Hand-over note: visit to a builder of machine-tool loading cells

They need a two-finger air gripper with swinging fingers, for robots that load machined parts. They would take 1,500 a year on a fixed-price order at about €280 each, fittings included.

**Work**
- Parts weigh up to 1.3 kg, and the gripped width varies by ±0.25 mm. The customer's steel jaws reach 100 mm from the finger pivots and are shimmed by his fitters.
- Each finger must give 12.4 N m at 0.5 MPa. The supply can rise to 0.6 MPa.
- If the air fails, the part must stay gripped. A dropped part has already cost them a spindle.
- Each finger opens at least 12° from parallel.
- Piston speed is up to 500 mm/s, with opening and closing each adjustable by hand at the gripper.
- It works indoors on the dry side of the cell, on filtered air without oil. They expect 5 million cycles before overhaul.

**Limits**
- Mass: 1 kg with fittings.
- Length: 140 mm.
- Width along the pivots: 55 mm.
- Across the opening direction: 125 mm, fingers open and fittings on.

**Fixed by what they already own**
- Bore 32, for their stock of seals.
- Rear: four M6 on a 34 mm square (ISO 15524).
- Both broad sides: M6 pairs at 18 and 50 mm pitch, 16 mm apart, the narrow pair nearer the jaws.
- Both ends: two M6, 34 mm apart.
- Jaw seat on each finger: 32 long, 11 thick, 15 (0, -0.1) wide, with two through M6 at 8 and 24 mm from the tip.
- 6 mm tube, and round 4 mm cylinder switches, which they fit themselves.

**Our side**
We build air cylinders and handling units. We have grinding, sheet cutting, milling, turning, sawing and assembly. Suppliers cover mouldings, forgings, heat treatment, castings, profiles, plating, springs and catalogue pneumatics.

# The design

All sizes are in mm.

**Holding a part with no air**

1. **The forces.** A 32 bore with a 16 rod gives (804 - 201) × 0.5 = 302 N pulling and 402 N pushing. The rated 12.4 N m is 124 N at 100 from the pivot. With a friction of 0.1, two jaws then hold 25 N, about twice the weight of a 1.3 kg part.

2. **A toggle drives the fingers.**
   - A direct drive shares 302 N between two fingers, so each needs an arm of 12.4 / 151 = 82 mm. Side by side they span 164, over the 125 limit, and they drop the part when the air fails.
   - A wedge holds by itself only if its slope is at most about 6°. A 22 arm opening 12° moves 4.6, which needs 44 of stroke. That is 29 more than the toggle, and makes the gripper at least 152 long, over the 140 limit.
   - A toggle multiplies the force most at the end of its travel, and locks once past dead centre.

3. **The rod retracts to close.** Extending would push a third harder, but it puts dead centre a full stroke further from the cylinder and adds 15 to the length. The toggle doesn't need the extra force.

4. **Linkage sizes.** The finger shafts stand 68 apart, the finger arm is 22, the lever 19, and the joint's pins are 31.2 apart. A stroke of 15 opens each finger 14.1° from parallel and closes it 1.5° inside. The levers end 0.5 past square, so the grip pushes the piston onto the rear cover.

**Making the lock tolerate real parts**

5. **Shim setting.** The locked grip comes from springing the fingers and jaws. The jaws are shimmed to meet the work 1.05° inside parallel, ±0.1°. With 0.23° of slack and an estimated stiffness of 100 N m a degree, each finger holds (1.54 - 0.23 - 1.05 ± 0.1) × 100, or 16 to 36 N m. The ±0.1° is ±0.35 on the work's width at 100. I estimate that 0.5 MPa can drag 50 N m over centre with a bush friction of 0.05, and about 40 with 0.15.

6. **Hardest lock.** With too many shims, bare tips and 0.6 MPa, I estimate 65 N m a finger. This sizes the linkage: each lever carries 65 / 0.022 = 2.95 kN.

7. **Letting go.** At 36 N m each lever carries 1.64 kN. With a bush friction of 0.15, opening takes 2 × 1640 × (0.028 + 0.047) = 246 N, and 402 N is there. The hardest lock needs about 440 N to open, which only a supply near 0.6 MPa gives. How to free it at 0.5 MPa must be settled before release.

**Carrying 3 kN in a 46 mm head**

8. **Fingers** are C45 steel, left unhardened. At the hardest lock the tip takes 1.55 kN, which bends the inner jaw hole's section to about 210 MPa. On 100 mm jaws I estimate 260 MPa, against a yield of at least 340. Aluminium 6061 would have almost no margin there. Fatigue at this tapped hole, 5 million times at up to 36 N m, must still be worked out.

9. **Bearings** are bought steel-backed acetal bushes, greased at assembly. A lever bush sees 2955 / (6 × 8) = 62 MPa of the 70 allowed. The price settles this: hardened fingers and levers would need their bores ground afterwards, while bushes go into reamed holes.

10. **Pins and shafts** are stainless 420, hardened and ground with the 5 million cycles in mind. One headed pin, 6 across, serves all four link joints. The finger shafts are 8 across.

11. **Side plates** are aluminium 6061, 88 × 40 × 12. Past the ends of plates 86 long, the open finger hubs would swing 0.6 and strike a flat bracket; at 88 they stay 0.4 inside. Steel plates would add some 360 g and break the 1 kg limit. Their mid-planes lie on the cylinder's 34 bolt square, so four M6 bolts run edgewise through them into the barrel. That leaves 34 - 12 = 22 between the plates for the 15 wide fingers and a collar on each side.

12. **Location.** Two hollow dowels round one plate's bolts centre and square the head on the cylinder.

**The cylinder**

13. **Barrel.** A 6063 extrusion carries the switch grooves, port strip and bolt lobes along its length. Milling these from a block would spend the price on cuts that a profile gives free.

14. **Ends.** The rear cover enters from the front and rests on a lip. The rod cover follows and is held by a circlip, so the piston and rod seals come out at the front while the rear stays bolted to the robot.

15. **Piston.** It carries a double-acting seal, a guide ring and a magnet for the switches. I have yet to ask whether the customer's stock of seals fits its groove, 24 across and 2.65 wide. There are no cushions; the covers end the stroke. The impact at 500 mm/s with his jaws is still to be calculated.

16. **Air.** Two bought elbow speed controllers meter the exhaust, one for each direction. Their sockets swivel and take 6 mm tube. There are no cables until the customer adds switches.

**Making 1,500 a year**

- Barrel: extruded, sawn, fine bored, tapped, hard anodised, bore polished. Extruding asks for a constant outline.
- Covers, piston, collars: turned from bar, with the rod cover's and the piston's grooves and bore each in one chucking.
- Piston rod: turned, flats milled, ground, hard chromed.
- Finger shafts and pins: turned, hardened, ground.
- Fingers, levers, joint: milled from bar, black zinc. A forging would still need every bore, fork and seat cut, so its die doesn't pay.
- Side plates: milled from flat bar, both shaft seats in one set-up, hard anodised.
- Cylinder plate: laser cut from 1.52 sheet.
- Bought: seals, magnet, guide ring, circlip, bushes, dowels, screws, speed controllers.

**Assembly and service**

1. Seat the rear cover with its O-ring in the barrel.
2. Fit the piston's rings, screw in the rod, grease, and push both in from the front.
3. Slide the rod cover, with its seal and O-ring, over the rod and fit the circlip.
4. Press in the dowels and lay on the cylinder plate.
5. Press the bushes into fingers and levers, grease them, and pin the levers to the joint and the fingers to the levers. Screw both finger shafts to the far side plate, then stack collars, pinned linkage and collars on it.
6. Slide this head onto the dowels and the rod's flats. Drive its two M6 bolts, then the M8 joint bolt.
7. Add the near side plate, its shaft screws and its M6 bolts.
8. Screw in the speed controllers, test for leaks, and set the speeds.

For new seals, take off the head and cylinder plate, then the circlip.

**Check against the brief**

| Target | Verdict |
|---|---|
| 12.4 N m a finger at 0.5 MPa | to be tested; 16 to 36 estimated within the shim setting |
| Grip kept without air | to be tested, with the home switch below; past dead centre by 0.5, less tolerances not yet summed |
| Width varies ±0.25 | to be tested; ±0.35 calculated at 100 |
| Payload 1.3 kg | to be tested with the customer's jaws and moves |
| Opening 12° | met, 14.1° |
| Speed 500 mm/s, adjustable | adjustment met; speed to be tested |
| 5 million cycles | to be tested on oil-free air; 0.014 of wear at the 22 arm takes the lowest grip from 16 to 12.4 N m, so a reshimming interval must be set |
| Mass 1 kg | met, 831 g estimated |
| Length 140 | met, 123.8 at the longest point of the swing |
| Width 55 | met, 46 |
| 125 across | met, 108 with fingers open and fittings on |
| Mounting, jaws, tube, switches | sizes met: M6 34 apart at rear and ends, pairs at 18 and 50, 16 apart; seat 32 × 11 × 14.95; 6 tube; 4.2 grooves. End brackets and screws open, below |
| €280 | not costed; the extrusion, bushes, shared pin and milling from bar serve it; quotes and machine hours for 1,500 a year must be added up first |

Trade-offs and open points:
- The lock depends on careful shimming. Stiff jaws that meet the work too early stop the piston short, and the grip then lasts only as long as the air. One of the customer's cylinder switches must therefore be set to switch on only past dead centre, and the robot may lift only on its signal, which the customer has yet to agree to; before release, a test must show that it tells home from a stall little more than 0.5 short.
- The linkage is open, so it suits only the dry side.
- Ahead of the side plates, the open fingers' tips swing out past the plates' ends. A bracket there must stop at the front edge, and a screw in the narrow M6 pair at 12 deep, flush with the plate's inner face, as from 15.5 it blocks the joint. The customer hasn't confirmed either.
- The dowels leave only 2.0 of wall in the side plate and 1.4 in the cylinder plate.

design.py (build123d, millimetres) builds the pieces and their assembly, and ends with product, the parts list, where each made piece names the folder of its shop programs. Its other words: bodies: what moves as one, the first standing still; joins: how the copies of a body hold; joints: a tree, each at 0 in the pose drawn; flexible: thin and springy; stops: copies that meet at the end of a range; loops: pins that close a linkage; order: each copy with the way it comes from, and how far; show: about six seconds of the product at work; stands: false if it is held, hung or bolted down; mounted: what a wall, door or bench holds; carries: the load of its use; yearly: how many are made in a year; spec: the ratings, loads, sizes and flows of such a product; drives: what moves each axis; tools: tool points with their payload.

FILE: design.py
"""Toggle air gripper, bore 32: the rod retracts to close two pivoted fingers, and ends just past dead centre."""

import math

from build123d import *


# Threads: diameter, pitch
M5, M6, M8 = (5, 0.8), (6, 1), (8, 1.25)
STUD = (8, 1)  # rod into piston, 6 N m with thread locker
PORT = (9.73, 0.907)  # Rc1/8 of ISO 7-1, tapped parallel as Rp1/8, which takes the same R1/8 fitting with sealant
NEEDLE = (4, 0.5)
MOUTH = 0.6  # countersink at a tapped hole, a side
LEAD = 0.3  # lead-in at seats, pins and spigots
RAMP_H, RAMP_L = 0.5, 1  # lead-in that a seal passes

# Barrel
BARREL_L, BARREL_W, BARREL_CORE = 48, 45, 41
LOBE_ROOT, LOBE_FLAT, PROFILE_R = 12.8, 15, 0.4
STRIP_W, STRIP_H = 14, 4.5
SWITCH_D, SWITCH_MOUTH, SWITCH_PITCH, SWITCH_OUT = 4.2, 3.3, 20, 18.4  # grooves for round 4 mm cylinder switches
BOLT_SQUARE = 34  # the hole square of an ISO 15524 cylinder of bore 32, tapped M6
REAR_TAP, FRONT_TAP, UNDER_TAP = 10, 17, 3  # thread depths, and the drilled hole beyond them
BORE, STROKE = 32, 15  # the bore is fine bored, hard anodised and polished to Ra 0.4
LIP_D, LIP_L, LIP_CHAMFER = 30, 1.5, 0.5
REAR_SEAT_D, REAR_COVER_L, REAR_PRESS = 31.5, 4.5, 0.06  # the lip carries the pressure on the rear cover
COVER_SEAT_D, COVER_SEAT_L = 34, 9
CLIP_AT, CLIP_GROOVE_D, CLIP_GROOVE_W = 2.6, 35.7, 1.6  # edge margin and groove for DIN 472 34 x 1.5
CLIP_RAMP = 1.4  # 20 degrees, on which the tube gasket rides out of the circlip groove
THROAT_D, THROAT_END, THROAT_RAMP = 32.8, 12.5, 1.5  # the piston seal passes the front duct untouched, and is squeezed behind it at 15 degrees
PORT_REAR, PORT_PITCH = 7.5, 30
PORT_DRILL, PORT_THREAD, DUCT_D = 8.6, 5.6, 2.5  # ISO 7-1: core 8.57, and 4.5 of full thread where it runs out free
PORT_RELIEF_D, PORT_DEPTH = 10, 9  # the thread's free run-out, which takes the longest R1/8 fitting, 7.4 deep

# Moulded low-friction seals: bore, outside, width, groove width. Greased, the two drag an estimated 25 N of the 60 N that 0.1 MPa pulls.
# Pneumatic grease goes on the bore, the rod and every seal, and lithium grease in the bushes and on the collars
PISTON_SEAL = (24, BORE, 2.4, 2.65)
ROD_SEAL = (16, 21, 2.4, 2.65)
BEAD_BITE, LIP_BITE = 0.25, 0.2  # how far the piston seal's bead and the rod seal's lips stand, when free, into what they seal on
SEAL_BEAD, SEAL_WEB, SEAL_LIP = 1.6, 1, 0.5

# Gaskets: bore and cord of the O-ring, width and depth of its groove
COVER_GASKET = (31, 1.5, 2, 1.2)
REAR_GASKET = (29, 1.5, 2, 1.2)
ROD_GASKET = (8, 1, 1.5, 0.8)

# Rod cover, piston and rod
SLIP, PRESS = 0.04, 0.04  # play of a spigot, and interference of the knob on its needle
COATED_PLAY = 0.1  # comes off the rod, the rod cover and the wear ring, and leaves room for chrome and anodising
COVER_L, COVER_NOSE_D, COVER_LAND = 8.8, 24, 1.8
CLIP_T, CLIP_W, CLIP_LUG, CLIP_EYE, CLIP_GAP = 1.5, 3.3, 5.4, 2.5, 5
PISTON_D, PISTON_LAND, PISTON_BOSS_D, PISTON_BOSS_L = 31.6, 1, 16, 2
MAGNET = (26, 31, 3, 3.15)  # bore, outside, width, groove width
WEAR_RING = (29, BORE - COATED_PLAY, 2, 2.15)  # likewise
RING_SPLIT = 3  # degrees
SPANNER_D, SPANNER_DEPTH, SPANNER_PITCH = 3, 3, 21  # for a pin spanner
ROD_D, ROD_OUT = 16, 7
ROD_FLATS, ROD_FLATS_L, ROD_TAP = 14, 5, 13
FLAT_STEP, FLAT_RAMP = 0.2, 30  # each flat ends in a ramp that the rod seal rides up
PILOT_D, PILOT_L, PILOT_LAND = 10, 3.5, 1
STUD_L, RELIEF_D, RELIEF_W = 10.3, 6.6, 1.6

# Cylinder plate and side plates
SHEET = 1.52
SHEET_L, SHEET_W, SHEET_R = 74, 45, 4
SHEET_HOLE = 18
PLATE_L, PLATE_W, PLATE_T, PLATE_GAP = 88, 40, 12, 22  # so long that the finger's hub, fully open, stays 0.4 inside the plates' ends
PIVOT_SPAN, PIVOT_BACK = 68, 8
MOUNT_PAIRS = [(12, 18), (28, 50)]  # M6 mounting holes: distance from the front edge, pitch
MOUNT_TAP = 10  # the outer pair lies over the lever pins' path: it is drilled through, but tapped only so deep, so that a long screw stops in the plate
# A bracket on the end holes stops at the front edge: ahead of it, the open finger's tip swings out past the plates' ends.
END_BACK, END_TAP = 20, 15
DOWEL_D, DOWEL_BORE, DOWEL_L = 8, 6.3, 8  # two hollow dowels round the far plate's bolts centre and clock the head on the barrel
DOWEL_IN, DOWEL_SEAT = 3, 4  # depth of their seats in the barrel and in the side plate
DOWEL_PRESS, DOWEL_PLAY, SHEET_PLAY = 0.02, 0.05, 0.2  # in the barrel, the side plate and the cylinder plate, over the nominal size
SINK_D, SCREW_SINK, BOLT_SINK = 9.5, 5.5, 6.5
M5_CLEAR, M6_CLEAR, M8_CLEAR = 5.5, 6.6, 8.4
SHAFT_D, SHAFT_SEAT, SHAFT_PLAY, SHAFT_TAP = 8, 3, 0.03, 11
SHAFT_RELIEF_D, SHAFT_RELIEF_L = 5.3, 2.5  # each end is bored clear of its screw, which so stretches over 6 and holds in 6 of thread
COLLAR_D, COLLAR_BORE, COLLAR_L = 12, 8.1, 3.35

# Fingers and toggle
FINGER_W = 14.95  # the middle of the jaw seat's 15 (0, -0.1)
HUB_T, FINGER_TIP, FINGER_TAIL, TAIL_CHAMFER = 15, 42, 28, 3
JAW_L, JAW_T, JAW_HOLE, JAW_PITCH, JAW_CORE = 32, 11, 8, 16, 5.1  # seat for the user's jaws: 2 x M6
TIP_CHAMFER, HUB_CHAMFER, JAW_ROOT_R = 0.8, 0.5, 0.8
FORK_W, FORK_ROOT = 8.2, 9
ARM = 22  # finger shaft to lever pin
LEVER_L = 19
LEVER_W, LEVER_T, LEVER_CHAMFER = 11, 8, 3
PIN_HEAD_D, PIN_HEAD_H = 8, 2.5
PIN_D, PIN_HOLE, PIN_L = 6, 5.98, 16  # length under the head; head and tip stay 1 and 2.5 clear of the side plates
PIN_NECK_D, PIN_NECK_W = 5.6, 0.8  # run-out for the grinding wheel
JOINT_SPAN, JOINT_T, JOINT_W = 31.2, 10, 15  # between its pins, along the rod, across
JOINT_END, JOINT_CHAMFER = 5, 2
JOINT_WAIST, JOINT_KEY, KEY_PLAY = 18, 1, 0.1  # between the forks; depth and play of the groove for the rod's flats
FINGER_BUSH = (SHAFT_D, 10, 6)  # ISO 3547 wrapped bush: bore, outside, length
LEVER_BUSH = (PIN_D, 8, LEVER_T)  # likewise; it bears 62 MPa at the hardest lock, of the 70 that its liner takes
BUSH_PLAY, BUSH_PRESS = 0.04, 0.03  # every bush is pressed in flush, until the flat ram meets the face

# Screws: thread, length, head diameter, head height, key. M6 at 4.8, M5 at 2.8 and M8 at 12 N m, each with thread locker
FRAME_BOLT, FRAME_BOLT_THREAD = (M6, 50, 8.5, 6, 5), 24
SHAFT_SCREW = (M5, 12, 8.5, 5, 4)
JOINT_BOLT = (M8, 20, 13, 8, 6)

# Speed controller: heights above the port face, and distances along the socket
STEM_IN, STEM_D, BEAD_D, BEAD_H = 5, 11, 12.4, 0.5
ELBOW_FOOT, ELBOW_STEP, ELBOW_TOP, ELBOW_D, ELBOW_FOOT_D = 2.4, 7.4, 15.9, 14.2, 13.7
HEX_AF, HEX_H, CROWN_D, CROWN_H = 12, 3, 11, 0.5
SOCKET_AT, SOCKET_D, SOCKET_NECK_D, SOCKET_NECK, SOCKET_L = 9.9, 11.6, 9.6, 7, 18.9
TUBE_D, TUBE_STOP = 6, 8  # push-in socket for 6 mm tube, ISO 14743
RELEASE_D, RELEASE_T, RELEASE_GAP = 11.4, 1.6, 0.4
NUT_AT, NUT_AF, NUT_H = 21, 10, 2
KNOB_AT, KNOB_D, KNOB_H = 26.8, 8.2, 4.8
KNOB_FLUTES, FLUTE_W, FLUTE_DEPTH, KNOB_R = 14, 0.8, 0.3, 0.6
KNOB_RING = (5, 6.4, 0.2)  # groove in its top: inside, outside, depth
KNOB_CORES, CORE_D, CORE_PITCH = 4, 0.9, 6  # cored holes in its underside
SLIT_W = 0.6  # in the release ring's sleeve
HEX_TURNS, NUT_TURNS = (35, 20), (30, 55)
SEAT_AT, SEAT_D, SEAT_TUBE_D, CHAMBER_D, CHAMBER_FOOT, CHAMBER_TOP = 4, 2, 3.6, 6.6, -2, 9
WAIST_D, WAIST_FOOT, WAIST_TOP, CROSS_D, BYPASS_D = 9, 6, 13, 2.6, 1.2
STEM_RING, STEM_RINGS_AT = (9, 1, 1.4, 0.8), (4.2, 14.4)
NEEDLE_NECK_D, NEEDLE_NECK, NEEDLE_RUNOUT = 3, 1, 0.5
NEEDLE_TIP, NEEDLE_SHOULDER, KNOB_SEAT = 4.6, 10, 3
NEEDLE_RING, NEEDLE_RING_AT = (2.2, 1, 1.3, 0.8), 14.5
GLAND_D, GLAND_AT, TUBE_SEAL_L, GRAB_L, AIRWAY_D = 9, 10.5, 2, 1.5, 4
SLEEVE_D, CATCH_D, CATCH_L = 7.4, 8.2, 2  # the release ring's barb snaps in behind the socket's mouth

# Worked out
AXIS_Z = PLATE_L / 2
PORT_FACE = BARREL_W / 2 + STRIP_H
PORTS_AT = (BARREL_L - PORT_REAR - PORT_PITCH, BARREL_L - PORT_REAR)
REAR_COVER_AT = BARREL_L - LIP_L - REAR_COVER_L
COVER_AT = CLIP_AT + CLIP_GROOVE_W
COVER_FLANGE = COVER_SEAT_L - COVER_AT
PISTON_AT = COVER_AT + COVER_L + STROKE
PISTON_L = REAR_COVER_AT - PISTON_AT
MAGNET_AT = PISTON_LAND
SEAL_AT = MAGNET_AT + MAGNET[3] + PISTON_LAND
WEAR_AT = SEAL_AT + PISTON_SEAL[3] + PISTON_LAND
PISTON_GROOVES = [(MAGNET_AT, MAGNET[3], MAGNET[0]), (SEAL_AT, PISTON_SEAL[3], PISTON_SEAL[0]), (WEAR_AT, WEAR_RING[3], WEAR_RING[0])]
ROD_L = ROD_OUT + PISTON_AT
SHAFT_L = PLATE_GAP + 2 * SHAFT_SEAT
JAW_ROOT = JAW_L - FINGER_TIP
JAW_HOLES = [JAW_HOLE - FINGER_TIP + k * JAW_PITCH for k in range(2)]
PIVOT = (PIVOT_BACK - PLATE_W - SHEET, PIVOT_SPAN / 2)
KEY_W = ROD_FLATS + KEY_PLAY
JOINT_X = JOINT_KEY - ROD_OUT - JOINT_T / 2
INNER_MOUNTS, OUTER_MOUNTS = ([(back - PLATE_W, side * pitch / 2) for side in (1, -1)] for back, pitch in MOUNT_PAIRS)
PIVOT_HOLES = [(PIVOT_BACK - PLATE_W, side * PIVOT_SPAN / 2) for side in (1, -1)]
BOLT_HOLES = [(a * BOLT_SQUARE / 2, b * BOLT_SQUARE / 2) for a, b in ((1, 1), (-1, 1), (-1, -1), (1, -1))]
DOWEL_HOLES = [(x, y) for x, y in BOLT_HOLES if x > 0]
STEM_TOP = ELBOW_TOP + HEX_H + CROWN_H
SOCKET = Plane(origin=(0, 0, SOCKET_AT), x_dir=(1, 0, 0), z_dir=(0, 1, 0))
UP = (Align.CENTER, Align.CENTER, Align.MIN)


def toggle(travel):
    """Angles of the finger and the lever, and the lever pin's place, with the rod out by travel."""
    dx, dy = JOINT_X - travel - PIVOT[0], JOINT_SPAN / 2 - PIVOT[1]
    reach = math.hypot(dx, dy)
    finger = math.atan2(dy, dx) + math.acos((ARM**2 + reach**2 - LEVER_L**2) / (2 * ARM * reach))
    x, y = ARM * math.cos(finger), ARM * math.sin(finger)
    return math.degrees(finger), math.degrees(math.atan2(y - dy, x - dx)), (PIVOT[0] + x, PIVOT[1] + y)


FINGER_SHUT, LEVER_SHUT, LEVER_PIN = toggle(0)
FINGER_OPEN, LEVER_OPEN, _ = toggle(STROKE)
PAST_CENTRE = JOINT_X - LEVER_PIN[0]  # once the piston is home, the grip pushes it onto the rear cover
FINGER_RANGE = [math.floor(10 * (FINGER_SHUT - toggle(PAST_CENTRE)[0])) / 10, math.ceil(10 * (FINGER_SHUT - FINGER_OPEN)) / 10]
LEVER_RANGE = [0, math.ceil(10 * (LEVER_SHUT - LEVER_OPEN)) / 10]

# The grip. The user shims the jaws to meet the work at JAW_SET, 1.05 +-0.1 degrees inside parallel, which is +-0.35 on the work's width at 100 from the shafts.
# The piston then goes home, past dead centre, and the rest of the swing springs fingers and jaws: each holds 16 to 36 N m, with air or without.
# On any jaws the setting is found so: add shims until the piston only just goes home at 0.25 MPa, then work at 0.5 MPa. The user's cylinder switch can confirm home.
# With thicker shims the piston stops short, and the grip lasts only as long as the air.
RATED_BAR, PEAK_BAR = 5, 6
RATED_PULL, PEAK_PULL = (round(math.pi / 4 * (BORE**2 - ROD_D**2) * bar / 10) for bar in (RATED_BAR, PEAK_BAR))
GRIP_NM = 12.4
JAW_SET, JAW_SET_RANGE = 1.05, 0.1
JAW_STIFFNESS, TIP_STIFFNESS = 100, 150  # N m a degree, estimated for a finger and its linkage: with a steel jaw 100 long, and on its bare tip
LEAST_FRICTION = 0.05  # in the greased bushes
SLACK = math.degrees((1.5 * BUSH_PLAY + SHAFT_PLAY) / ARM)


def hardest_lock(pull, stiffness):
    """The greatest moment on a finger, in N m, that this pull can drag over dead centre."""
    dead, friction = toggle(PAST_CENTRE)[0], LEAST_FRICTION * PIN_D / LEVER_L
    way = [toggle(PAST_CENTRE + step / 10) for step in range(1, 50)]
    return min(pull / 2 * ARM / 1000 / (math.tan(math.radians(90 - lever)) + friction) + stiffness * (dead - finger) for finger, lever, _ in way)


LEAST_NM, MOST_NM = (JAW_STIFFNESS * (FINGER_SHUT - SLACK - JAW_SET + off) for off in (-JAW_SET_RANGE, JAW_SET_RANGE))
assert GRIP_NM < LEAST_NM and MOST_NM < hardest_lock(RATED_PULL, JAW_STIFFNESS), "the whole setting must lock, and hold the rated grip"
LOCK_NM = math.ceil(hardest_lock(PEAK_PULL, TIP_STIFFNESS))  # 65, overshimmed at full pressure: the load that the linkage is sized for


def half_section(points):
    """A sketch of (radius, height) points, to be revolved about Z."""
    with BuildSketch(Plane.XZ) as section:
        with BuildLine():
            Polyline(*points, close=True)
        make_face()
    return section.sketch


def ring_section(inner, outer, at, width):
    """The section of a ring or groove between two diameters."""
    return half_section([(inner / 2, at), (outer / 2, at), (outer / 2, at + width), (inner / 2, at + width)])


def rims(part, diameter, *heights):
    """The circular edges about Z of that diameter, at those heights."""
    return [e for e in part.edges().filter_by(GeomType.CIRCLE) if abs(2 * e.radius - diameter) < 1e-3 and any(abs(e.arc_center.Z - z) < 1e-3 for z in heights)]


def core_d(thread):
    """The stock drill for a thread's core."""
    return round(10 * (thread[0] - thread[1])) / 10


def tapped(thread, depth=None, mouth=MOUTH):
    """A countersunk thread at the current locations; a blind one has its tap-drill hole beyond."""
    CounterSinkHole(thread[0] / 2, thread[0] / 2 + mouth, depth, counter_sink_angle=90)
    if depth:
        Hole(core_d(thread) / 2, depth + UNDER_TAP)


def barrel_section():
    """The extruded outline: four lobes, the port strip and eight switch grooves."""
    half, core = BARREL_W / 2, BARREL_CORE / 2
    with BuildSketch() as lobe:
        Polygon((LOBE_ROOT, LOBE_ROOT), (core, LOBE_ROOT), (half, LOBE_FLAT), (half, half), (LOBE_FLAT, half), (LOBE_ROOT, core), align=None)
        fillet(lobe.vertices().sort_by_distance((half, half))[0], (BARREL_W - BOLT_SQUARE) / 2)
    with BuildSketch() as grooves:
        with Locations((SWITCH_OUT, SWITCH_PITCH / 2), (SWITCH_OUT, -SWITCH_PITCH / 2)):
            Circle(SWITCH_D / 2)
            Rectangle(SWITCH_D, SWITCH_MOUTH, align=(Align.MIN, Align.CENTER))
    with BuildSketch() as section:
        Rectangle(BARREL_CORE, BARREL_CORE)
        Rectangle(STRIP_W, PORT_FACE, align=(Align.CENTER, Align.MIN))
        with PolarLocations(0, 4):
            add(lobe.sketch)
            add(grooves.sketch, mode=Mode.SUBTRACT)
        fillet([v for v in section.vertices() if min(abs(v.X), abs(v.Y)) < BOLT_SQUARE / 2 - PROFILE_R], PROFILE_R)
    return section.sketch


def make_barrel():
    with BuildPart() as barrel:
        extrude(barrel_section(), BARREL_L)
        seat, throat, bore, rear, lip = COVER_SEAT_D / 2, THROAT_D / 2, BORE / 2, REAR_SEAT_D / 2, LIP_D / 2
        inside = [(0, 0), (seat + RAMP_H, 0), (seat, RAMP_L), (seat, COVER_AT), (seat + RAMP_H, COVER_AT), (seat, COVER_AT + CLIP_RAMP), (seat, COVER_SEAT_L),
                  (throat, COVER_SEAT_L), (throat, THROAT_END), (bore, THROAT_END + THROAT_RAMP), (bore, REAR_COVER_AT),
                  (rear, REAR_COVER_AT + 2 * LEAD), (rear, BARREL_L - LIP_L), (lip, BARREL_L - LIP_L), (lip, BARREL_L), (0, BARREL_L)]
        revolve(half_section(inside), Axis.Z, mode=Mode.SUBTRACT)
        chamfer(rims(barrel, LIP_D, BARREL_L), LIP_CHAMFER)
        revolve(ring_section(BORE, CLIP_GROOVE_D, CLIP_AT, CLIP_GROOVE_W), Axis.Z, mode=Mode.SUBTRACT)
        for face, depth in ((Plane.YX, FRONT_TAP), (Plane.XY.offset(BARREL_L), REAR_TAP)):
            with Locations(face), Locations(*BOLT_HOLES):
                tapped(M6, depth)
        with Locations(*[Plane(origin=hole, z_dir=(0, 0, -1)) for hole in DOWEL_HOLES]):
            CounterSinkHole(DOWEL_D / 2, DOWEL_D / 2 + LEAD, DOWEL_IN, counter_sink_angle=90)
        with Locations(Plane.ZX.offset(PORT_FACE)), Locations(*[(at, 0) for at in PORTS_AT]):
            CounterSinkHole(PORT[0] / 2, PORT[0] / 2 + LEAD, PORT_THREAD, counter_sink_angle=90)
            Hole(DUCT_D / 2, PORT_FACE)
            with Locations((0, 0, -PORT_DEPTH)):
                Cylinder(PORT_RELIEF_D / 2, PORT_DEPTH - PORT_THREAD, align=UP, mode=Mode.SUBTRACT)
    return barrel.part


def make_rear_cover():
    d = REAR_SEAT_D + REAR_PRESS
    with BuildPart() as cover:
        Cylinder(d / 2, REAR_COVER_L, align=UP)
        chamfer(rims(cover, d, 0, REAR_COVER_L), LEAD)
        revolve(ring_section(REAR_SEAT_D - 2 * REAR_GASKET[3], d, (REAR_COVER_L - REAR_GASKET[2]) / 2, REAR_GASKET[2]), Axis.Z, mode=Mode.SUBTRACT)
    return cover.part


def make_rod_cover():
    d = COVER_SEAT_D - COATED_PLAY
    with BuildPart() as cover:
        Cylinder(d / 2, COVER_FLANGE, align=UP)
        Cylinder(COVER_NOSE_D / 2, COVER_L, align=UP)
        Hole(ROD_D / 2)
        chamfer(rims(cover, d, 0, COVER_FLANGE) + rims(cover, COVER_NOSE_D, COVER_L) + rims(cover, ROD_D, 0, COVER_L), LEAD)
        revolve(ring_section(COVER_SEAT_D - 2 * COVER_GASKET[3], d, COVER_LAND, COVER_GASKET[2]), Axis.Z, mode=Mode.SUBTRACT)
        revolve(ring_section(ROD_D, ROD_SEAL[1], COVER_LAND, ROD_SEAL[3]), Axis.Z, mode=Mode.SUBTRACT)
    return cover.part


def make_piston():
    skirt = PISTON_L - PISTON_BOSS_L
    with BuildPart() as piston:
        Cylinder(PISTON_D / 2, skirt, align=UP)
        Cylinder(PISTON_BOSS_D / 2, PISTON_L, align=UP)
        Hole(STUD[0] / 2)
        Cylinder(PILOT_D / 2, PILOT_L + LEAD, align=UP, mode=Mode.SUBTRACT)
        chamfer(rims(piston, PISTON_D, 0, skirt) + rims(piston, PISTON_BOSS_D, PISTON_L) + rims(piston, PILOT_D, 0), LEAD)
        for at, width, root in PISTON_GROOVES:
            revolve(ring_section(root, PISTON_D, at, width), Axis.Z, mode=Mode.SUBTRACT)
        with Locations((0, 0, skirt)), GridLocations(SPANNER_PITCH, 0, 2, 1):
            Hole(SPANNER_D / 2, SPANNER_DEPTH)
    return piston.part


def make_piston_rod():
    d, pilot, end = ROD_D - COATED_PLAY, PILOT_D - SLIP, ROD_L + PILOT_L + STUD_L
    with BuildPart() as rod:
        revolve(half_section([(0, 0), (d / 2 - RAMP_H, 0), (d / 2, RAMP_L), (d / 2, ROD_L), (0, ROD_L)]), Axis.Z)
        Cylinder(pilot / 2, ROD_L + PILOT_L, align=UP)
        Cylinder(STUD[0] / 2, end, align=UP)
        chamfer(rims(rod, pilot, ROD_L + PILOT_L), LEAD)
        chamfer(rims(rod, STUD[0], end), (STUD[0] - RELIEF_D) / 2)
        revolve(ring_section(PILOT_D - 2 * ROD_GASKET[3], pilot, ROD_L + PILOT_LAND, ROD_GASKET[2]), Axis.Z, mode=Mode.SUBTRACT)
        revolve(ring_section(RELIEF_D, STUD[0], ROD_L + PILOT_L, RELIEF_W), Axis.Z, mode=Mode.SUBTRACT)
        with Locations(Plane.YX):
            tapped(M8, ROD_TAP, LEAD)
        flat, foot, out = ROD_FLATS / 2, ROD_FLATS / 2 + FLAT_STEP, ROD_D / 2
        with BuildSketch(Plane.YZ):
            Polygon((flat, 0), (out, 0), (out, ROD_FLATS_L + (out - foot) / math.tan(math.radians(FLAT_RAMP))), (foot, ROD_FLATS_L), (flat, ROD_FLATS_L), align=None)
            mirror(about=Plane.YZ)
        extrude(amount=out, both=True, mode=Mode.SUBTRACT)
    return rod.part


def make_cylinder_plate():
    with BuildPart() as plate:
        with BuildSketch():
            RectangleRounded(SHEET_W, SHEET_L, SHEET_R)
            Circle(SHEET_HOLE / 2, mode=Mode.SUBTRACT)
            with Locations(*BOLT_HOLES):
                Circle((DOWEL_D + SHEET_PLAY) / 2, mode=Mode.SUBTRACT)
        extrude(amount=SHEET)
    return plate.part


def make_side_plate():
    """The rear edge lies at x = 0, the inner face at z = 0."""
    with BuildPart() as plate:
        Box(PLATE_W, PLATE_L, PLATE_T, align=(Align.MAX, Align.CENTER, Align.MIN))
        inner = Plane(origin=(0, 0, 0), x_dir=(1, 0, 0), z_dir=(0, 0, -1))
        for face in (Plane.XY.offset(PLATE_T), inner):
            with Locations(face), Locations(*INNER_MOUNTS):
                tapped(M6)
        with Locations((0, 0, PLATE_T)), Locations(*OUTER_MOUNTS):
            tapped(M6, MOUNT_TAP)
        with Locations(inner), Locations(*OUTER_MOUNTS):
            CounterSinkHole(core_d(M6) / 2, core_d(M6) / 2 + LEAD, counter_sink_angle=90)
        with Locations((0, 0, PLATE_T)), Locations(*PIVOT_HOLES):
            CounterBoreHole(M5_CLEAR / 2, SINK_D / 2, SCREW_SINK)
        with Locations(inner), Locations(*PIVOT_HOLES):
            CounterSinkHole(SHAFT_D / 2, SHAFT_D / 2 + LEAD, SHAFT_SEAT, counter_sink_angle=90)
        with Locations(Plane.ZY.offset(PLATE_W)), Locations((PLATE_T / 2, 0)), GridLocations(0, BOLT_SQUARE, 1, 2):
            CounterBoreHole(M6_CLEAR / 2, SINK_D / 2, BOLT_SINK)
        with Locations(Plane.YZ), Locations((0, PLATE_T / 2)), GridLocations(BOLT_SQUARE, 0, 2, 1):
            seat = (DOWEL_D + DOWEL_PLAY) / 2
            CounterSinkHole(seat, seat + LEAD, DOWEL_SEAT, counter_sink_angle=90)
        for side in (1, -1):
            with Locations(Plane(origin=(END_BACK - PLATE_W, side * PLATE_L / 2, PLATE_T / 2), z_dir=(0, side, 0))):
                tapped(M6, END_TAP)
    return plate.part


def finger_outline():
    """Half of the finger seen along its shaft, from the tip to the tail."""
    jaw, hub, c = JAW_T / 2, HUB_T / 2, HUB_CHAMFER
    return [(-FINGER_TIP, jaw - TIP_CHAMFER), (TIP_CHAMFER - FINGER_TIP, jaw), (JAW_ROOT, jaw), (JAW_ROOT, hub - c), (JAW_ROOT + c, hub), (FINGER_TAIL - TAIL_CHAMFER, hub), (FINGER_TAIL, hub - TAIL_CHAMFER)]


def make_finger():
    """The shaft lies on Z, the tip toward -x."""
    half = finger_outline()
    with BuildPart() as finger:
        with BuildSketch() as outline:
            Polygon(*[(x, -y) for x, y in half], *reversed(half), align=None)
            fillet(outline.vertices().sort_by_distance((JAW_ROOT, 0))[:2], JAW_ROOT_R)
        extrude(amount=FINGER_W / 2, both=True)
        chamfer(finger.faces().sort_by(Axis.X)[0].edges().filter_by(Axis.Y), TIP_CHAMFER)
        with Locations((FORK_ROOT, 0)):
            Box(FINGER_TAIL, HUB_T, FORK_W, align=(Align.MIN, Align.CENTER, Align.CENTER), mode=Mode.SUBTRACT)
        for x, d in ((0, FINGER_BUSH[1]), (ARM, PIN_HOLE)):
            with Locations((x, 0)):
                Hole(d / 2)
            chamfer(rims(finger, d, FINGER_W / 2, -FINGER_W / 2), LEAD)
        for side in (1, -1):
            with Locations(*[Plane(origin=(x, side * JAW_T / 2, 0), z_dir=(0, side, 0)) for x in JAW_HOLES]):
                tapped(M6)
    return finger.part


def make_lever():
    with BuildPart() as lever:
        with BuildSketch() as outline:
            Rectangle(LEVER_L + LEVER_W, LEVER_W)
            chamfer(outline.vertices(), LEVER_CHAMFER)
            with GridLocations(LEVER_L, 0, 2, 1):
                Circle(LEVER_BUSH[1] / 2, mode=Mode.SUBTRACT)
        extrude(amount=LEVER_T / 2, both=True)
        chamfer(lever.edges().filter_by(Plane.XY), LEAD)
    return lever.part


def make_joint():
    """The crosshead: forked at both ends, and keyed to the rod's flats by a groove in its back."""
    with BuildPart() as joint:
        with BuildSketch() as outline:
            Rectangle(JOINT_T, JOINT_SPAN + 2 * JOINT_END)
            chamfer(outline.vertices(), JOINT_CHAMFER)
            with GridLocations(0, JOINT_SPAN, 1, 2):
                Circle(PIN_HOLE / 2, mode=Mode.SUBTRACT)
            with Locations((JOINT_T / 2, 0)):
                Rectangle(2 * JOINT_KEY, KEY_W, mode=Mode.SUBTRACT)
        extrude(amount=JOINT_W / 2, both=True)
        chamfer(rims(joint, PIN_HOLE, JOINT_W / 2, -JOINT_W / 2), LEAD)
        with GridLocations(0, JOINT_WAIST + JOINT_SPAN, 1, 2):
            Box(JOINT_T, JOINT_SPAN, FORK_W, mode=Mode.SUBTRACT)
        chamfer(joint.edges().filter_by(Axis.Z).group_by(Axis.X)[-1].sort_by_distance((0, 0, 0))[:2], LEAD)
        with Locations(Plane.YZ.offset(JOINT_T / 2 - JOINT_KEY)):
            CounterSinkHole(M8_CLEAR / 2, M8_CLEAR / 2 + LEAD, counter_sink_angle=90)
    return joint.part


def make_finger_shaft():
    d = SHAFT_D - SHAFT_PLAY
    with BuildPart() as shaft:
        Cylinder(d / 2, SHAFT_L, align=UP)
        chamfer(rims(shaft, d, 0, SHAFT_L), LEAD)
        with Locations(Plane.YX, Plane.XY.offset(SHAFT_L)):
            tapped(M5, SHAFT_TAP, LEAD)
            Hole(SHAFT_RELIEF_D / 2, SHAFT_RELIEF_L)
    return shaft.part


def make_collar():
    with BuildPart() as collar:
        Cylinder(COLLAR_D / 2, COLLAR_L, align=UP)
        Hole(COLLAR_BORE / 2)
        chamfer(collar.edges().filter_by(GeomType.CIRCLE), LEAD)
    return collar.part


def make_pin():
    """Joint pin and lever pin: pressed through a fork until its head seats, at z = 0. Should it creep, a side plate stops it while both cheeks still hold it."""
    with BuildPart() as pin:
        Cylinder(PIN_HEAD_D / 2, PIN_HEAD_H, align=UP)
        Cylinder(PIN_D / 2, PIN_L, align=(Align.CENTER, Align.CENTER, Align.MAX))
        chamfer(rims(pin, PIN_HEAD_D, PIN_HEAD_H) + rims(pin, PIN_D, -PIN_L), LEAD)
        revolve(ring_section(PIN_NECK_D, PIN_D, -PIN_NECK_W, PIN_NECK_W), Axis.Z, mode=Mode.SUBTRACT)
    return pin.part


def make_dowel():
    d = DOWEL_D + DOWEL_PRESS
    with BuildPart() as dowel:
        Cylinder(d / 2, DOWEL_L, align=UP)
        chamfer(rims(dowel, d, 0, DOWEL_L), LEAD)
        Hole(DOWEL_BORE / 2)
    return dowel.part


def make_bush(bore, outside, length):
    with BuildPart() as bush:
        Cylinder((outside + BUSH_PRESS) / 2, length)
        chamfer(bush.edges().filter_by(GeomType.CIRCLE), LEAD)
        Hole((bore + BUSH_PLAY) / 2)
    return bush.part


def make_o_ring(bore, cord, *groove):
    with BuildPart() as ring:
        Torus((bore + cord) / 2, cord / 2)
    return ring.part


def make_piston_seal():
    """Double acting: a foot in the groove and a narrow bead on the bore, with a waist between them that gives."""
    bore, outside, width, _ = PISTON_SEAL
    foot, bead = (bore + width) / 2, (outside - SEAL_BEAD) / 2 + BEAD_BITE
    with BuildPart() as seal:
        with BuildSketch(Plane.XZ):
            with Locations((foot, 0)):
                Circle(width / 2)
                Rectangle(bead - foot, SEAL_WEB, align=(Align.MIN, Align.CENTER))
            with Locations((bead, 0)):
                Circle(SEAL_BEAD / 2)
        revolve(axis=Axis.Z)
    return seal.part


def make_rod_seal():
    """A U-ring: its heel lies at z = 0, and its lips face the pressure."""
    bore, outside, width, _ = ROD_SEAL
    inner, outer = (bore - COATED_PLAY) / 2 - LIP_BITE, outside / 2 + LIP_BITE
    with BuildPart() as seal:
        revolve(half_section([(bore / 2, 0), (outside / 2, 0), (outer, width - SEAL_LIP), (outer - SEAL_LIP, width), ((bore + outside) / 4, SEAL_WEB),
                              (inner + SEAL_LIP, width), (inner, width - SEAL_LIP)]), Axis.Z)
    return seal.part


def make_split_ring(bore, outside, width, groove):
    with BuildPart() as ring:
        revolve(ring_section(bore, outside, (groove - width) / 2, width), Axis.Z, 360 - RING_SPLIT)
    return ring.part


def make_circlip():
    r = CLIP_GROOVE_D / 2
    eye = (CLIP_GAP + CLIP_LUG) / 2
    with BuildPart() as clip:
        with BuildSketch():
            Circle(r)
            with Locations((0, CLIP_W / 4)):
                Circle(r - 0.75 * CLIP_W, mode=Mode.SUBTRACT)
            with Locations((0, math.sqrt((r - CLIP_LUG / 2 - LEAD) ** 2 - eye**2))), GridLocations(2 * eye, 0, 2, 1):
                Circle(CLIP_LUG / 2)
                Circle(CLIP_EYE / 2, mode=Mode.SUBTRACT)
            Rectangle(CLIP_GAP + 2 * LEAD, r, align=(Align.CENTER, Align.MIN), mode=Mode.SUBTRACT)
        extrude(amount=CLIP_T)
    return clip.part


def make_cap_screw(thread, length, head_d, head_h, key):
    with BuildPart() as screw:
        Cylinder(head_d / 2, head_h, align=UP)
        Cylinder(thread[0] / 2, length, align=(Align.CENTER, Align.CENTER, Align.MAX))
        chamfer(rims(screw, thread[0], -length), MOUTH)
        fillet(rims(screw, head_d, head_h), head_h / 10)
        with BuildSketch(Plane.XY.offset(head_h)):
            RegularPolygon(key / 2, 6, major_radius=False)
        extrude(amount=-0.55 * head_h, mode=Mode.SUBTRACT)
        revolve(half_section([(0, head_h), (0.6 * key, head_h), (0, head_h - 0.3 * key)]), Axis.Z, mode=Mode.SUBTRACT)
    return screw.part


def hexagon(flats, at, height):
    """A hexagon with its upper corners turned off."""
    r, c = flats / 2, flats / 20
    with BuildPart() as nut:
        with BuildSketch(Plane.XY.offset(at)):
            RegularPolygon(r, 6, major_radius=False)
        extrude(amount=height)
        blank = [(0, at), (1.16 * r, at), (1.16 * r, at + height - c), (0.98 * r, at + height), (0, at + height)]
        revolve(half_section(blank), Axis.Z, mode=Mode.INTERSECT)
    return nut.part


def make_throttle_body():
    with BuildPart() as body:
        revolve(half_section([(0, -STEM_IN), (PORT[0] / 2 - MOUTH, -STEM_IN), (PORT[0] / 2, MOUTH - STEM_IN), (PORT[0] / 2, ELBOW_FOOT), (STEM_D / 2, ELBOW_FOOT),
                              (STEM_D / 2, ELBOW_TOP), (CROWN_D / 2, STEM_TOP), (0, STEM_TOP)]), Axis.Z)
        revolve(ring_section(STEM_D, BEAD_D, ELBOW_FOOT, BEAD_H), Axis.Z)
        add(hexagon(HEX_AF, ELBOW_TOP, HEX_H))
        revolve(ring_section(WAIST_D, STEM_D, WAIST_FOOT, WAIST_TOP - WAIST_FOOT), Axis.Z, mode=Mode.SUBTRACT)
        for at in STEM_RINGS_AT:
            revolve(ring_section(STEM_D - 2 * STEM_RING[3], STEM_D, at - STEM_RING[2] / 2, STEM_RING[2]), Axis.Z, mode=Mode.SUBTRACT)
        room = [(0, -STEM_IN), (SEAT_D / 2, -STEM_IN), (SEAT_D / 2, SEAT_AT), (SEAT_TUBE_D / 2, SEAT_AT), (SEAT_TUBE_D / 2, CHAMBER_FOOT), (CHAMBER_D / 2, CHAMBER_FOOT),
                (CHAMBER_D / 2, CHAMBER_TOP), (NEEDLE[0] / 2, CHAMBER_TOP), (NEEDLE[0] / 2, STEM_TOP), (0, STEM_TOP)]
        revolve(half_section(room), Axis.Z, mode=Mode.SUBTRACT)
        with Locations((0, 0, -STEM_IN)), PolarLocations((SEAT_TUBE_D + CHAMBER_D) / 4, 4):
            Cylinder(BYPASS_D / 2, STEM_IN + CHAMBER_FOOT, align=UP, mode=Mode.SUBTRACT)
        with Locations((0, 0, (WAIST_FOOT + CHAMBER_TOP) / 2)):
            for turn in ((90, 0, 0), (0, 90, 0)):
                Cylinder(CROSS_D / 2, STEM_D, rotation=turn, mode=Mode.SUBTRACT)
    return body.part


def make_throttle_elbow():
    flare = (SOCKET_D - SOCKET_NECK_D) / 2
    with BuildPart() as socket:
        revolve(half_section([(0, 0), (SOCKET_NECK_D / 2, 0), (SOCKET_NECK_D / 2, SOCKET_NECK), (SOCKET_D / 2, SOCKET_NECK + flare), (SOCKET_D / 2, SOCKET_L), (0, SOCKET_L)]), Axis.Z)
    with BuildPart() as elbow:
        revolve(half_section([(0, ELBOW_FOOT), (ELBOW_FOOT_D / 2, ELBOW_FOOT), (ELBOW_FOOT_D / 2, ELBOW_STEP), (ELBOW_D / 2, ELBOW_STEP), (ELBOW_D / 2, ELBOW_TOP), (0, ELBOW_TOP)]), Axis.Z)
        fillet(rims(elbow, ELBOW_D, ELBOW_TOP) + rims(elbow, ELBOW_FOOT_D, ELBOW_FOOT), LEAD)
        add(SOCKET * socket.part)
        Cylinder((STEM_D + SLIP) / 2, ELBOW_TOP, align=UP, mode=Mode.SUBTRACT)
        Cylinder((BEAD_D + SLIP) / 2, ELBOW_FOOT + BEAD_H, align=UP, mode=Mode.SUBTRACT)
        with Locations(SOCKET.offset(SOCKET_L)):
            Hole(CATCH_D / 2, CATCH_L)
            Hole(TUBE_D / 2, SOCKET_L - TUBE_STOP)
            Hole(AIRWAY_D / 2, SOCKET_L)
        with Locations(SOCKET.offset(GLAND_AT)):
            Cylinder(GLAND_D / 2, SOCKET_L - CATCH_L - GLAND_AT, align=UP, mode=Mode.SUBTRACT)
    return elbow.part


def make_release_ring():
    face, foot = SOCKET_L + RELEASE_GAP, GLAND_AT + TUBE_SEAL_L + GRAB_L
    barb, neck = SOCKET_L - CATCH_L, (CATCH_D - SLIP) / 2
    with BuildPart() as ring:
        revolve(half_section([(TUBE_D / 2, foot), (SLEEVE_D / 2, foot), ((GLAND_D - SLIP) / 2, barb), (neck, barb), (neck, face), (RELEASE_D / 2, face),
                              (RELEASE_D / 2, face + RELEASE_T), (TUBE_D / 2, face + RELEASE_T)]), Axis.Z)
        fillet(rims(ring, RELEASE_D, face + RELEASE_T) + rims(ring, TUBE_D, face + RELEASE_T), RELEASE_T / 2)
        Box(SLIT_W, GLAND_D, SOCKET_L, align=UP, mode=Mode.SUBTRACT)
    return ring.part


def make_tube_seal():
    with BuildPart() as seal:
        revolve(half_section([(TUBE_D / 2 - LEAD, GLAND_AT), (GLAND_D / 2, GLAND_AT), (GLAND_D / 2, GLAND_AT + TUBE_SEAL_L), (SLEEVE_D / 2, GLAND_AT + TUBE_SEAL_L)]), Axis.Z)
    return seal.part


def make_grab_ring():
    foot = GLAND_AT + TUBE_SEAL_L
    with BuildPart() as ring:
        revolve(half_section([(TUBE_D / 2 - LEAD, foot), (GLAND_D / 2, foot + GRAB_L - LEAD), (GLAND_D / 2, foot + GRAB_L), (TUBE_D / 2 - LEAD, foot + LEAD)]), Axis.Z)
    return ring.part


def make_check_seal():
    """A cup on the seat tube: it lets air in freely, and sends the exhaust past the needle."""
    tube, wall = SEAT_TUBE_D / 2, CHAMBER_D / 2
    with BuildPart() as cup:
        revolve(half_section([(tube, 0), (tube + LEAD, 0), (tube + LEAD, SEAT_AT / 2), (wall - LEAD, 0), (wall, 0), (tube + 2 * LEAD, SEAT_AT - MOUTH), (tube, SEAT_AT - MOUTH)]), Axis.Z)
    return cup.part


def make_needle():
    r, neck = NEEDLE[0] / 2, NEEDLE_NECK_D / 2
    with BuildPart() as needle:
        revolve(half_section([(0, NEEDLE_TIP), (SEAT_D / 4, NEEDLE_TIP), (SEAT_D / 2, CHAMBER_TOP), (r, NEEDLE_SHOULDER), (r, KNOB_AT - NEEDLE_NECK - NEEDLE_RUNOUT),
                              (neck, KNOB_AT - NEEDLE_NECK), (neck, KNOB_AT + KNOB_SEAT), (0, KNOB_AT + KNOB_SEAT)]), Axis.Z)
        revolve(ring_section(NEEDLE[0] - 2 * NEEDLE_RING[3], NEEDLE[0], NEEDLE_RING_AT - NEEDLE_RING[2] / 2, NEEDLE_RING[2]), Axis.Z, mode=Mode.SUBTRACT)
    return needle.part


def make_knob():
    with BuildPart() as knob:
        Cylinder(KNOB_D / 2, KNOB_H, align=UP)
        fillet(rims(knob, KNOB_D, KNOB_H), KNOB_R)
        fillet(rims(knob, KNOB_D, 0), KNOB_R / 3)
        revolve(ring_section(*KNOB_RING[:2], KNOB_H - KNOB_RING[2], KNOB_RING[2]), Axis.Z, mode=Mode.SUBTRACT)
        with PolarLocations(CORE_PITCH / 2, KNOB_CORES, start_angle=45):
            Cylinder(CORE_D / 2, KNOB_SEAT, align=UP, mode=Mode.SUBTRACT)
        with PolarLocations(KNOB_D / 2, KNOB_FLUTES):
            Box(2 * FLUTE_DEPTH, FLUTE_W, KNOB_H, align=UP, mode=Mode.SUBTRACT)
        Cylinder((NEEDLE_NECK_D - PRESS) / 2, KNOB_SEAT, align=UP, mode=Mode.SUBTRACT)
    return knob.part


def make_lock_nut():
    with BuildPart() as nut:
        with BuildSketch():
            RegularPolygon(NUT_AF / 2, 6, major_radius=False)
            Circle(NEEDLE[0] / 2, mode=Mode.SUBTRACT)
        extrude(amount=NUT_H)
        chamfer(nut.edges().filter_by(Plane.XY), LEAD)
    return nut.part


# The cylinder's pieces lie along their own Z; the head's pieces have Z along the pins. The second side is the first turned about the rod.
CYLINDER = Location(Plane(origin=(0, 0, AXIS_Z), x_dir=(0, 1, 0), z_dir=(1, 0, 0)))
HEAD = Location((0, 0, AXIS_Z), (90, 0, 0))
SIDES = [HEAD, HEAD * Rot(180, 0, 0)]
FINGERS = [side * Pos(*PIVOT) * Rot(0, 0, FINGER_SHUT) for side in SIDES]
LEVERS = [side * Pos(JOINT_X, JOINT_SPAN / 2) * Rot(0, 0, LEVER_SHUT) * Pos(LEVER_L / 2, 0) for side in SIDES]
THROTTLES = [Pos(at, 0, AXIS_Z + PORT_FACE) for at in PORTS_AT]
FACES = [Rot(0, 0, 0), Rot(180, 0, 0)]


def along(at):
    return CYLINDER * Pos(0, 0, at)

if __name__ == "__main__":
    side_plate, finger, lever, shaft, collar = make_side_plate(), make_finger(), make_lever(), make_finger_shaft(), make_collar()
    pin, dowel, finger_bush, lever_bush = make_pin(), make_dowel(), make_bush(*FINGER_BUSH), make_bush(*LEVER_BUSH)
    frame_bolt, shaft_screw = make_cap_screw(*FRAME_BOLT), make_cap_screw(*SHAFT_SCREW)
    throttle_body, elbow, release_ring, needle, knob, lock_nut = make_throttle_body(), make_throttle_elbow(), make_release_ring(), make_needle(), make_knob(), make_lock_nut()
    tube_seal, grab_ring, check_seal, stem_ring, needle_ring = make_tube_seal(), make_grab_ring(), make_check_seal(), make_o_ring(*STEM_RING), make_o_ring(*NEEDLE_RING)
    assembly = Compound(children=[
        along(0) * make_barrel(),  # Barrel-1
        along(REAR_COVER_AT) * make_rear_cover(),  # Rear cover-1
        along(REAR_COVER_AT + REAR_COVER_L / 2) * make_o_ring(*REAR_GASKET),  # Rear gasket-1
        along(COVER_AT) * make_rod_cover(),  # Rod cover-1
        along(COVER_AT + COVER_LAND + COVER_GASKET[2] / 2) * make_o_ring(*COVER_GASKET),  # Tube gasket-1
        along(COVER_AT + COVER_LAND) * make_rod_seal(),  # Rod seal-1
        along(CLIP_AT) * make_circlip(),  # Circlip-1
        along(PISTON_AT) * make_piston(),  # Piston-1
        along(PISTON_AT + MAGNET_AT) * make_split_ring(*MAGNET),  # Magnet ring-1
        along(PISTON_AT + SEAL_AT + PISTON_SEAL[3] / 2) * make_piston_seal(),  # Piston seal-1
        along(PISTON_AT + WEAR_AT) * make_split_ring(*WEAR_RING),  # Wear ring-1
        along(-ROD_OUT) * make_piston_rod(),  # Piston rod-1
        along(PISTON_AT + PILOT_LAND + ROD_GASKET[2] / 2) * make_o_ring(*ROD_GASKET),  # Piston gasket-1
        *[along(DOWEL_IN - DOWEL_L) * Pos(*hole) * dowel for hole in DOWEL_HOLES],  # Hollow dowel
        along(-SHEET) * make_cylinder_plate(),  # Cylinder plate-1
        HEAD * Pos(JOINT_X, 0) * make_joint(),  # Joint-1
        along(JOINT_X - JOINT_T / 2) * Rot(180, 0, 0) * make_cap_screw(*JOINT_BOLT),  # Joint bolt-1
        *[HEAD * Pos(JOINT_X, way * JOINT_SPAN / 2, JOINT_W / 2) * pin for way in (1, -1)],  # Joint pin
        *[place * lever for place in LEVERS],  # Lever
        *[place * Pos(end * LEVER_L / 2, 0) * lever_bush for place in LEVERS for end in (-1, 1)],  # Lever bush
        *[place * finger for place in FINGERS],  # Finger
        *[place * Pos(ARM, 0) * face * Pos(0, 0, FINGER_W / 2) * pin for place, face in zip(FINGERS, FACES)],  # Lever pin
        *[place * face * Pos(0, 0, (FINGER_W - FINGER_BUSH[2]) / 2) * finger_bush for place in FINGERS for face in FACES],  # Finger bush
        *[side * Pos(*PIVOT, -SHAFT_L / 2) * shaft for side in SIDES],  # Finger shaft
        *[side * Pos(*PIVOT) * face * Pos(0, 0, PLATE_GAP / 2 - COLLAR_L) * collar for side in SIDES for face in FACES],  # Collar
        *[side * Pos(-SHEET, 0, PLATE_GAP / 2) * side_plate for side in SIDES],  # Side plate
        *[side * Pos(*PIVOT) * face * Pos(0, 0, PLATE_GAP / 2 + PLATE_T - SCREW_SINK) * shaft_screw for side in SIDES for face in FACES],  # Shaft screw
        *[along(BOLT_SINK - PLATE_W - SHEET) * Pos(*hole) * Rot(180, 0, 0) * frame_bolt for hole in BOLT_HOLES],  # Frame bolt
        *[place * Rot(0, 0, turn) * throttle_body for place, turn in zip(THROTTLES, HEX_TURNS)],  # Throttle body
        *[place * elbow for place in THROTTLES],  # Throttle elbow
        *[place * Pos(0, 0, at) * stem_ring for place in THROTTLES for at in STEM_RINGS_AT],  # Elbow O-ring
        *[place * check_seal for place in THROTTLES],  # Check seal
        *[place * SOCKET.location * tube_seal for place in THROTTLES],  # Tube seal
        *[place * SOCKET.location * grab_ring for place in THROTTLES],  # Grab ring
        *[place * SOCKET.location * release_ring for place in THROTTLES],  # Release ring
        *[place * needle for place in THROTTLES],  # Needle
        *[place * Pos(0, 0, NEEDLE_RING_AT) * needle_ring for place in THROTTLES],  # Needle O-ring
        *[place * Pos(0, 0, KNOB_AT) * knob for place in THROTTLES],  # Knob
        *[place * Pos(0, 0, NUT_AT) * Rot(0, 0, turn) * lock_nut for place, turn in zip(THROTTLES, NUT_TURNS)],  # Lock nut
    ])


def thread(size, male, start, end):
    return {"male": male, "d": size[0], "pitch": size[1], "from": list(start), "to": list(end)}


def made(folder, material, finish, *threads):
    return {"folder": folder, "material": material, "finish": finish, **({"threads": list(threads)} if threads else {})}


def o_ring(size):
    return {"bought": f"ORING {size[0]}x{size[1]}", "material": "rubber NBR", "finish": "black rubber"}


def throttle(material, finish, grams, *threads):
    name = "elbow speed controller R1/8 for 6 mm tube, meter-out, 1 MPa"
    return {"bought": name, "material": material, "finish": finish, "grams": grams, **({"threads": list(threads)} if threads else {})}


def copies(name, *numbers):
    return [f"{name}-{n}" for n in numbers]


def put(names, way, travel):
    return {"put": names, "from": way, "travel": travel}


def point(place):
    return list(place.position)


FRONT, REAR, NEAR, FAR, TOP, BOTTOM = [-1, 0, 0], [1, 0, 0], [0, -1, 0], [0, 1, 0], [0, 0, 1], [0, 0, -1]
ANODISED, PALE = "#c9cbc8 anodised aluminium", "#c4c1b0 plastic"
BLACK_ZINC = "#1b1f24 blackened steel"  # zinc plate with a black chromate
THROTTLE_PARTS = ["Throttle body", "Throttle elbow", "Check seal", "Tube seal", "Grab ring", "Release ring", "Needle", "Needle O-ring", "Knob", "Lock nut"]
HANDS = [(1, "upper", NEAR, FAR, TOP), (2, "lower", FAR, NEAR, BOTTOM)]  # copy, name, the sides of its first and second face, outward
PAYLOAD_KG = 1.3

product = {
    "name": "Toggle air gripper, bore 32",
    "yearly": 1500,
    "pieces": {
        "Barrel": made("barrel", "aluminium 6063-T6", ANODISED),
        "Rear cover": made("rear_cover", "aluminium 6061-T6", "#c2c4ba anodised aluminium"),
        "Rod cover": made("rod_cover", "aluminium 6061-T6", ANODISED),
        "Piston": made("piston", "aluminium 6061-T6", ANODISED, thread(STUD, False, (0, 0, PILOT_L + LEAD), (0, 0, PISTON_L))),
        "Piston rod": made("piston_rod", "steel C45", "chrome", thread(STUD, True, (0, 0, ROD_L + PILOT_L + RELIEF_W), (0, 0, ROD_L + PILOT_L + STUD_L))),
        "Cylinder plate": made("cylinder_plate", "steel DC01", BLACK_ZINC),
        "Side plate": made("side_plate", "aluminium 6061-T6", ANODISED),
        "Finger": made("finger", "steel C45", BLACK_ZINC),
        "Lever": made("lever", "steel C45", BLACK_ZINC),
        "Joint": made("joint", "steel C45", BLACK_ZINC),
        "Finger shaft": made("finger_shaft", "stainless steel 420", "stainless steel"),
        "Collar": made("collar", "free-cutting steel 11SMnPb30", BLACK_ZINC),
        "Lever pin": made("pin", "stainless steel 420", "stainless steel"),
        "Joint pin": made("pin", "stainless steel 420", "stainless steel"),
        "Finger bush": {"bought": "wrapped plain bush 8 x 10 x 6, steel backed, acetal lined", "material": "steel", "finish": "steel", "grams": 1.1},
        "Lever bush": {"bought": "wrapped plain bush 6 x 8 x 8, steel backed, acetal lined", "material": "steel", "finish": "steel", "grams": 1.2},
        "Hollow dowel": {"bought": "hollow dowel 8 x 6.3 x 8, ground", "material": "steel", "finish": "steel", "grams": 1.2},
        "Piston seal": {"bought": "pneumatic piston seal 32 x 24 x 2.4, double acting, low friction", "material": "rubber NBR", "finish": "black rubber", "grams": 0.7},
        "Rod seal": {"bought": "pneumatic rod lip seal, U-ring 16 x 21 x 2.4, low friction", "material": "rubber NBR", "finish": "black rubber", "grams": 0.4},
        "Tube gasket": o_ring(COVER_GASKET),
        "Rear gasket": o_ring(REAR_GASKET),
        "Piston gasket": o_ring(ROD_GASKET),
        "Magnet ring": {"bought": "rubber-bonded ferrite magnet ring 31 x 26 x 3, split", "material": "rubber NBR", "finish": "#3a302c rubber", "grams": 2.4},  # ferrite-filled rubber
        "Wear ring": {"bought": "piston guide ring 32 x 29 x 2, split", "material": "acetal (POM)", "finish": "white plastic", "grams": 0.4, "flexible": True},
        "Circlip": {"bought": "internal circlip DIN 472 34 x 1.5", "material": "spring steel", "finish": "blackened steel", "grams": 3.2, "flexible": True},
        "Frame bolt": {"bought": "socket cap screw M6x50, small head 8.5, class 10.9", "material": "steel", "finish": "nickel", "grams": 13,
                       "threads": [thread(M6, True, (0, 0, FRAME_BOLT_THREAD - FRAME_BOLT[1]), (0, 0, -FRAME_BOLT[1]))]},
        "Shaft screw": {"bought": "ISO4762 M5x12", "finish": "zinc steel"},
        "Joint bolt": {"bought": "ISO4762 M8x20", "finish": "blackened steel"},
        "Throttle body": throttle("brass", "nickel", 10.5, thread(PORT, True, (0, 0, ELBOW_FOOT), (0, 0, -STEM_IN)),
                                  thread(NEEDLE, False, (0, 0, STEM_TOP), (0, 0, ELBOW_TOP))),
        "Throttle elbow": throttle("PBT", PALE, 2),
        "Elbow O-ring": throttle("rubber NBR", "black rubber", 0.03),
        "Check seal": throttle("rubber NBR", "black rubber", 0.05),
        "Tube seal": throttle("rubber NBR", "black rubber", 0.07),
        "Grab ring": throttle("stainless steel", "stainless steel", 0.1),
        "Release ring": throttle("acetal (POM)", "#c6cbbd plastic", 0.4),
        "Needle": throttle("brass", "nickel", 2, thread(NEEDLE, True, (0, 0, KNOB_AT), (0, 0, ELBOW_TOP))),
        "Needle O-ring": throttle("rubber NBR", "black rubber", 0.01),
        "Knob": throttle("PBT", PALE, 0.3),
        "Lock nut": throttle("steel", "zinc steel", 1.1, thread(NEEDLE, False, (0, 0, NUT_H), (0, 0, 0))),
    },
    "bodies": {
        "frame": ["Barrel-1"],
        "piston": ["Piston-1", "Piston rod-1", "Magnet ring-1", "Piston seal-1", "Wear ring-1", "Piston gasket-1", "Joint-1", "Joint bolt-1", *copies("Joint pin", 1, 2)],
        **{f"{hand} lever": [f"Lever-{n}", *copies("Lever bush", 2 * n - 1, 2 * n)] for n, hand, *_ in HANDS},
        **{f"{hand} finger": [f"Finger-{n}", f"Lever pin-{n}", *copies("Finger bush", 2 * n - 1, 2 * n)] for n, hand, *_ in HANDS},
    },
    "joins": [
        ["Rear cover-1", "Barrel-1", "press"],
        *[[f"{part}-{n}", f"{seat}-{n}", how] for n in (1, 2)
          for part, seat, how in (("Knob", "Needle", "press"), ("Check seal", "Throttle body", "press"), ("Release ring", "Throttle elbow", "snap"))],  # the check seal is stretched on
        *[[f"Hollow dowel-{n}", "Barrel-1", "press"] for n in (1, 2)],
        *[[f"Joint pin-{n}", "Joint-1", "press"] for n in (1, 2)],
        *[[f"Lever pin-{n}", f"Finger-{n}", "press"] for n in (1, 2)],
        *[[bush, f"{link}-{n}", "press"] for link in ("Lever", "Finger") for n in (1, 2) for bush in copies(f"{link} bush", 2 * n - 1, 2 * n)],
    ],
    "joints": [
        {"name": "piston", "type": "slide", "on": "frame", "moves": "piston", "at": point(along(PISTON_AT)), "axis": FRONT, "range": [0, STROKE]},
        *[{"name": f"{hand} finger", "type": "hinge", "on": "frame", "moves": f"{hand} finger", "at": point(FINGERS[n - 1]), "axis": second,
           "range": FINGER_RANGE} for n, hand, first, second, _ in HANDS],
        *[{"name": f"{hand} lever", "type": "hinge", "on": "piston", "moves": f"{hand} lever", "at": point(LEVERS[n - 1] * Pos(-LEVER_L / 2, 0)), "axis": second,
           "range": LEVER_RANGE} for n, hand, first, second, _ in HANDS],
    ],
    "loops": [{"between": [f"{hand} lever", f"{hand} finger"], "at": point(SIDES[n - 1] * Pos(*LEVER_PIN)), "axis": FAR} for n, hand, *_ in HANDS],
    "stops": [{"joint": "piston", "at": 0, "between": ["Piston-1", "Rear cover-1"]}, {"joint": "piston", "at": STROKE, "between": ["Piston-1", "Rod cover-1"]}],
    # Supply: air at 0.1 to 0.6 MPa from an outside 5/2 valve, by 6 mm tube; the front port closes, the rear port opens. Nothing is electric.
    # The ratings are the closing pull; opening pushes a third harder.
    "drives": [{"joint": "piston", "by": ["Barrel-1", "Piston-1"], "rated": RATED_PULL, "peak": PEAK_PULL, "speed": 500, "brake": False}],
    "tools": [{"on": f"Finger-{n}", "at": point(FINGERS[n - 1] * Pos(-FINGER_TIP, -JAW_T / 2)), "payload_kg": PAYLOAD_KG} for n in (1, 2)],
    "order": [
        {"put": ["Barrel-1"]},
        {"group": "rear end", "steps": [{"put": ["Rear cover-1"]}, put(["Rear gasket-1"], FRONT, 10)]},
        put(["@rear end"], FRONT, 60),
        {"group": "piston", "steps": [
            {"put": ["Piston-1"]}, put(["Piston seal-1"], FRONT, 15), put(["Magnet ring-1"], FRONT, 15), put(["Wear ring-1"], REAR, 15),
            {"group": "rod", "steps": [{"put": ["Piston rod-1"]}, put(["Piston gasket-1"], REAR, 20)]},
            put(["@rod"], FRONT, 20)]},
        put(["@piston"], FRONT, 50),
        {"group": "front end", "steps": [{"put": ["Rod cover-1"]}, put(["Rod seal-1"], FRONT, 10), put(["Tube gasket-1"], FRONT, 10)]},
        put(["@front end"], FRONT, 30),
        put(["Circlip-1"], FRONT, 20),
        put(copies("Hollow dowel", 1, 2), FRONT, 15),
        put(["Cylinder plate-1"], FRONT, 20),
        # Each shaft is gripped by its free length and screwed to the far plate. That plate then lies flat, and all else is stacked on it from above, the linkage by its two fingers.
        {"group": "head", "steps": [
            {"put": ["Side plate-2"]},
            put(["Finger shaft-1"], NEAR, 15), put(["Shaft screw-2"], FAR, 25),
            put(["Finger shaft-2"], NEAR, 15), put(["Shaft screw-3"], FAR, 25),
            put(copies("Collar", 2, 3), NEAR, 30),
            {"group": "linkage", "steps": [{"put": ["Joint-1"]}] + [step for n, hand, first, second, out in HANDS for step in (
                {"group": f"{hand} lever", "steps": [{"put": [f"Lever-{n}"]}, put(copies("Lever bush", 2 * n - 1, 2 * n), NEAR, 15)]},
                put([f"@{hand} lever"], out, 20),
                put([f"Joint pin-{n}"], NEAR, 25),
                {"group": f"{hand} finger", "steps": [{"put": [f"Finger-{n}"]}, put([f"Finger bush-{2 * n - 1}"], first, 15), put([f"Finger bush-{2 * n}"], second, 15)]},
                put([f"@{hand} finger"], out, 20),
                put([f"Lever pin-{n}"], NEAR, 25))]},
            put(["@linkage"], NEAR, 30),
            put(copies("Collar", 1, 4), NEAR, 15)]},
        # The head slides onto the dowels and the rod's flats. The joint is held from the open side while its bolt is tightened.
        put(["@head"], FRONT, 20),
        put(copies("Frame bolt", 1, 4), FRONT, 60),
        put(["Joint bolt-1"], FRONT, 30),
        put(["Side plate-1"], NEAR, 20),
        put(copies("Shaft screw", 1, 4), NEAR, 25),
        put(copies("Frame bolt", 2, 3), FRONT, 60),
        *[put([f"{name}-{n}" for name in THROTTLE_PARTS] + copies("Elbow O-ring", 2 * n - 1, 2 * n), TOP, 20) for n in (1, 2)],
    ],
    "show": [{"move": {"piston": travel}, "seconds": seconds} for travel, seconds in ((STROKE, 1.5), (0, 1.5), (0, 0.6), (STROKE, 1), (0, 1))],
    "stands": False,
    "mounted": ["Barrel-1"],
    "carries": [{"on": copies("Finger", 1, 2), "newtons": 10 * PAYLOAD_KG}],
    "spec": {
        "grams": 831,
        "size": [123.6, 46, None],
        "mates": [["Barrel-1", "M6"], ["Barrel-1", f"holes {BOLT_SQUARE}"], ["Side plate-1", "M6"], ["Finger-1", "M6"]],
        "work": [{"drive": "piston", "by": "fluid", "out": "upper finger", "travel": 15.5, "newtons": 1000 * GRIP_NM, "rated": RATED_PULL}],
        "loads": [{"in": "Barrel-1", "bar": PEAK_BAR}, *[{"joint": f"{hand} finger", "newton_metres": LOCK_NM} for _, hand, *_ in HANDS]],
        "flows": [{"of": "air", "bar": PEAK_BAR, "in": point(place * SOCKET.location * Pos(0, 0, SOCKET_L)), "out": [at, 0, AXIS_Z - (COVER_NOSE_D + BORE) / 4], "bore": SEAT_D}
                  for place, at in zip(THROTTLES, PORTS_AT)],
    },
}
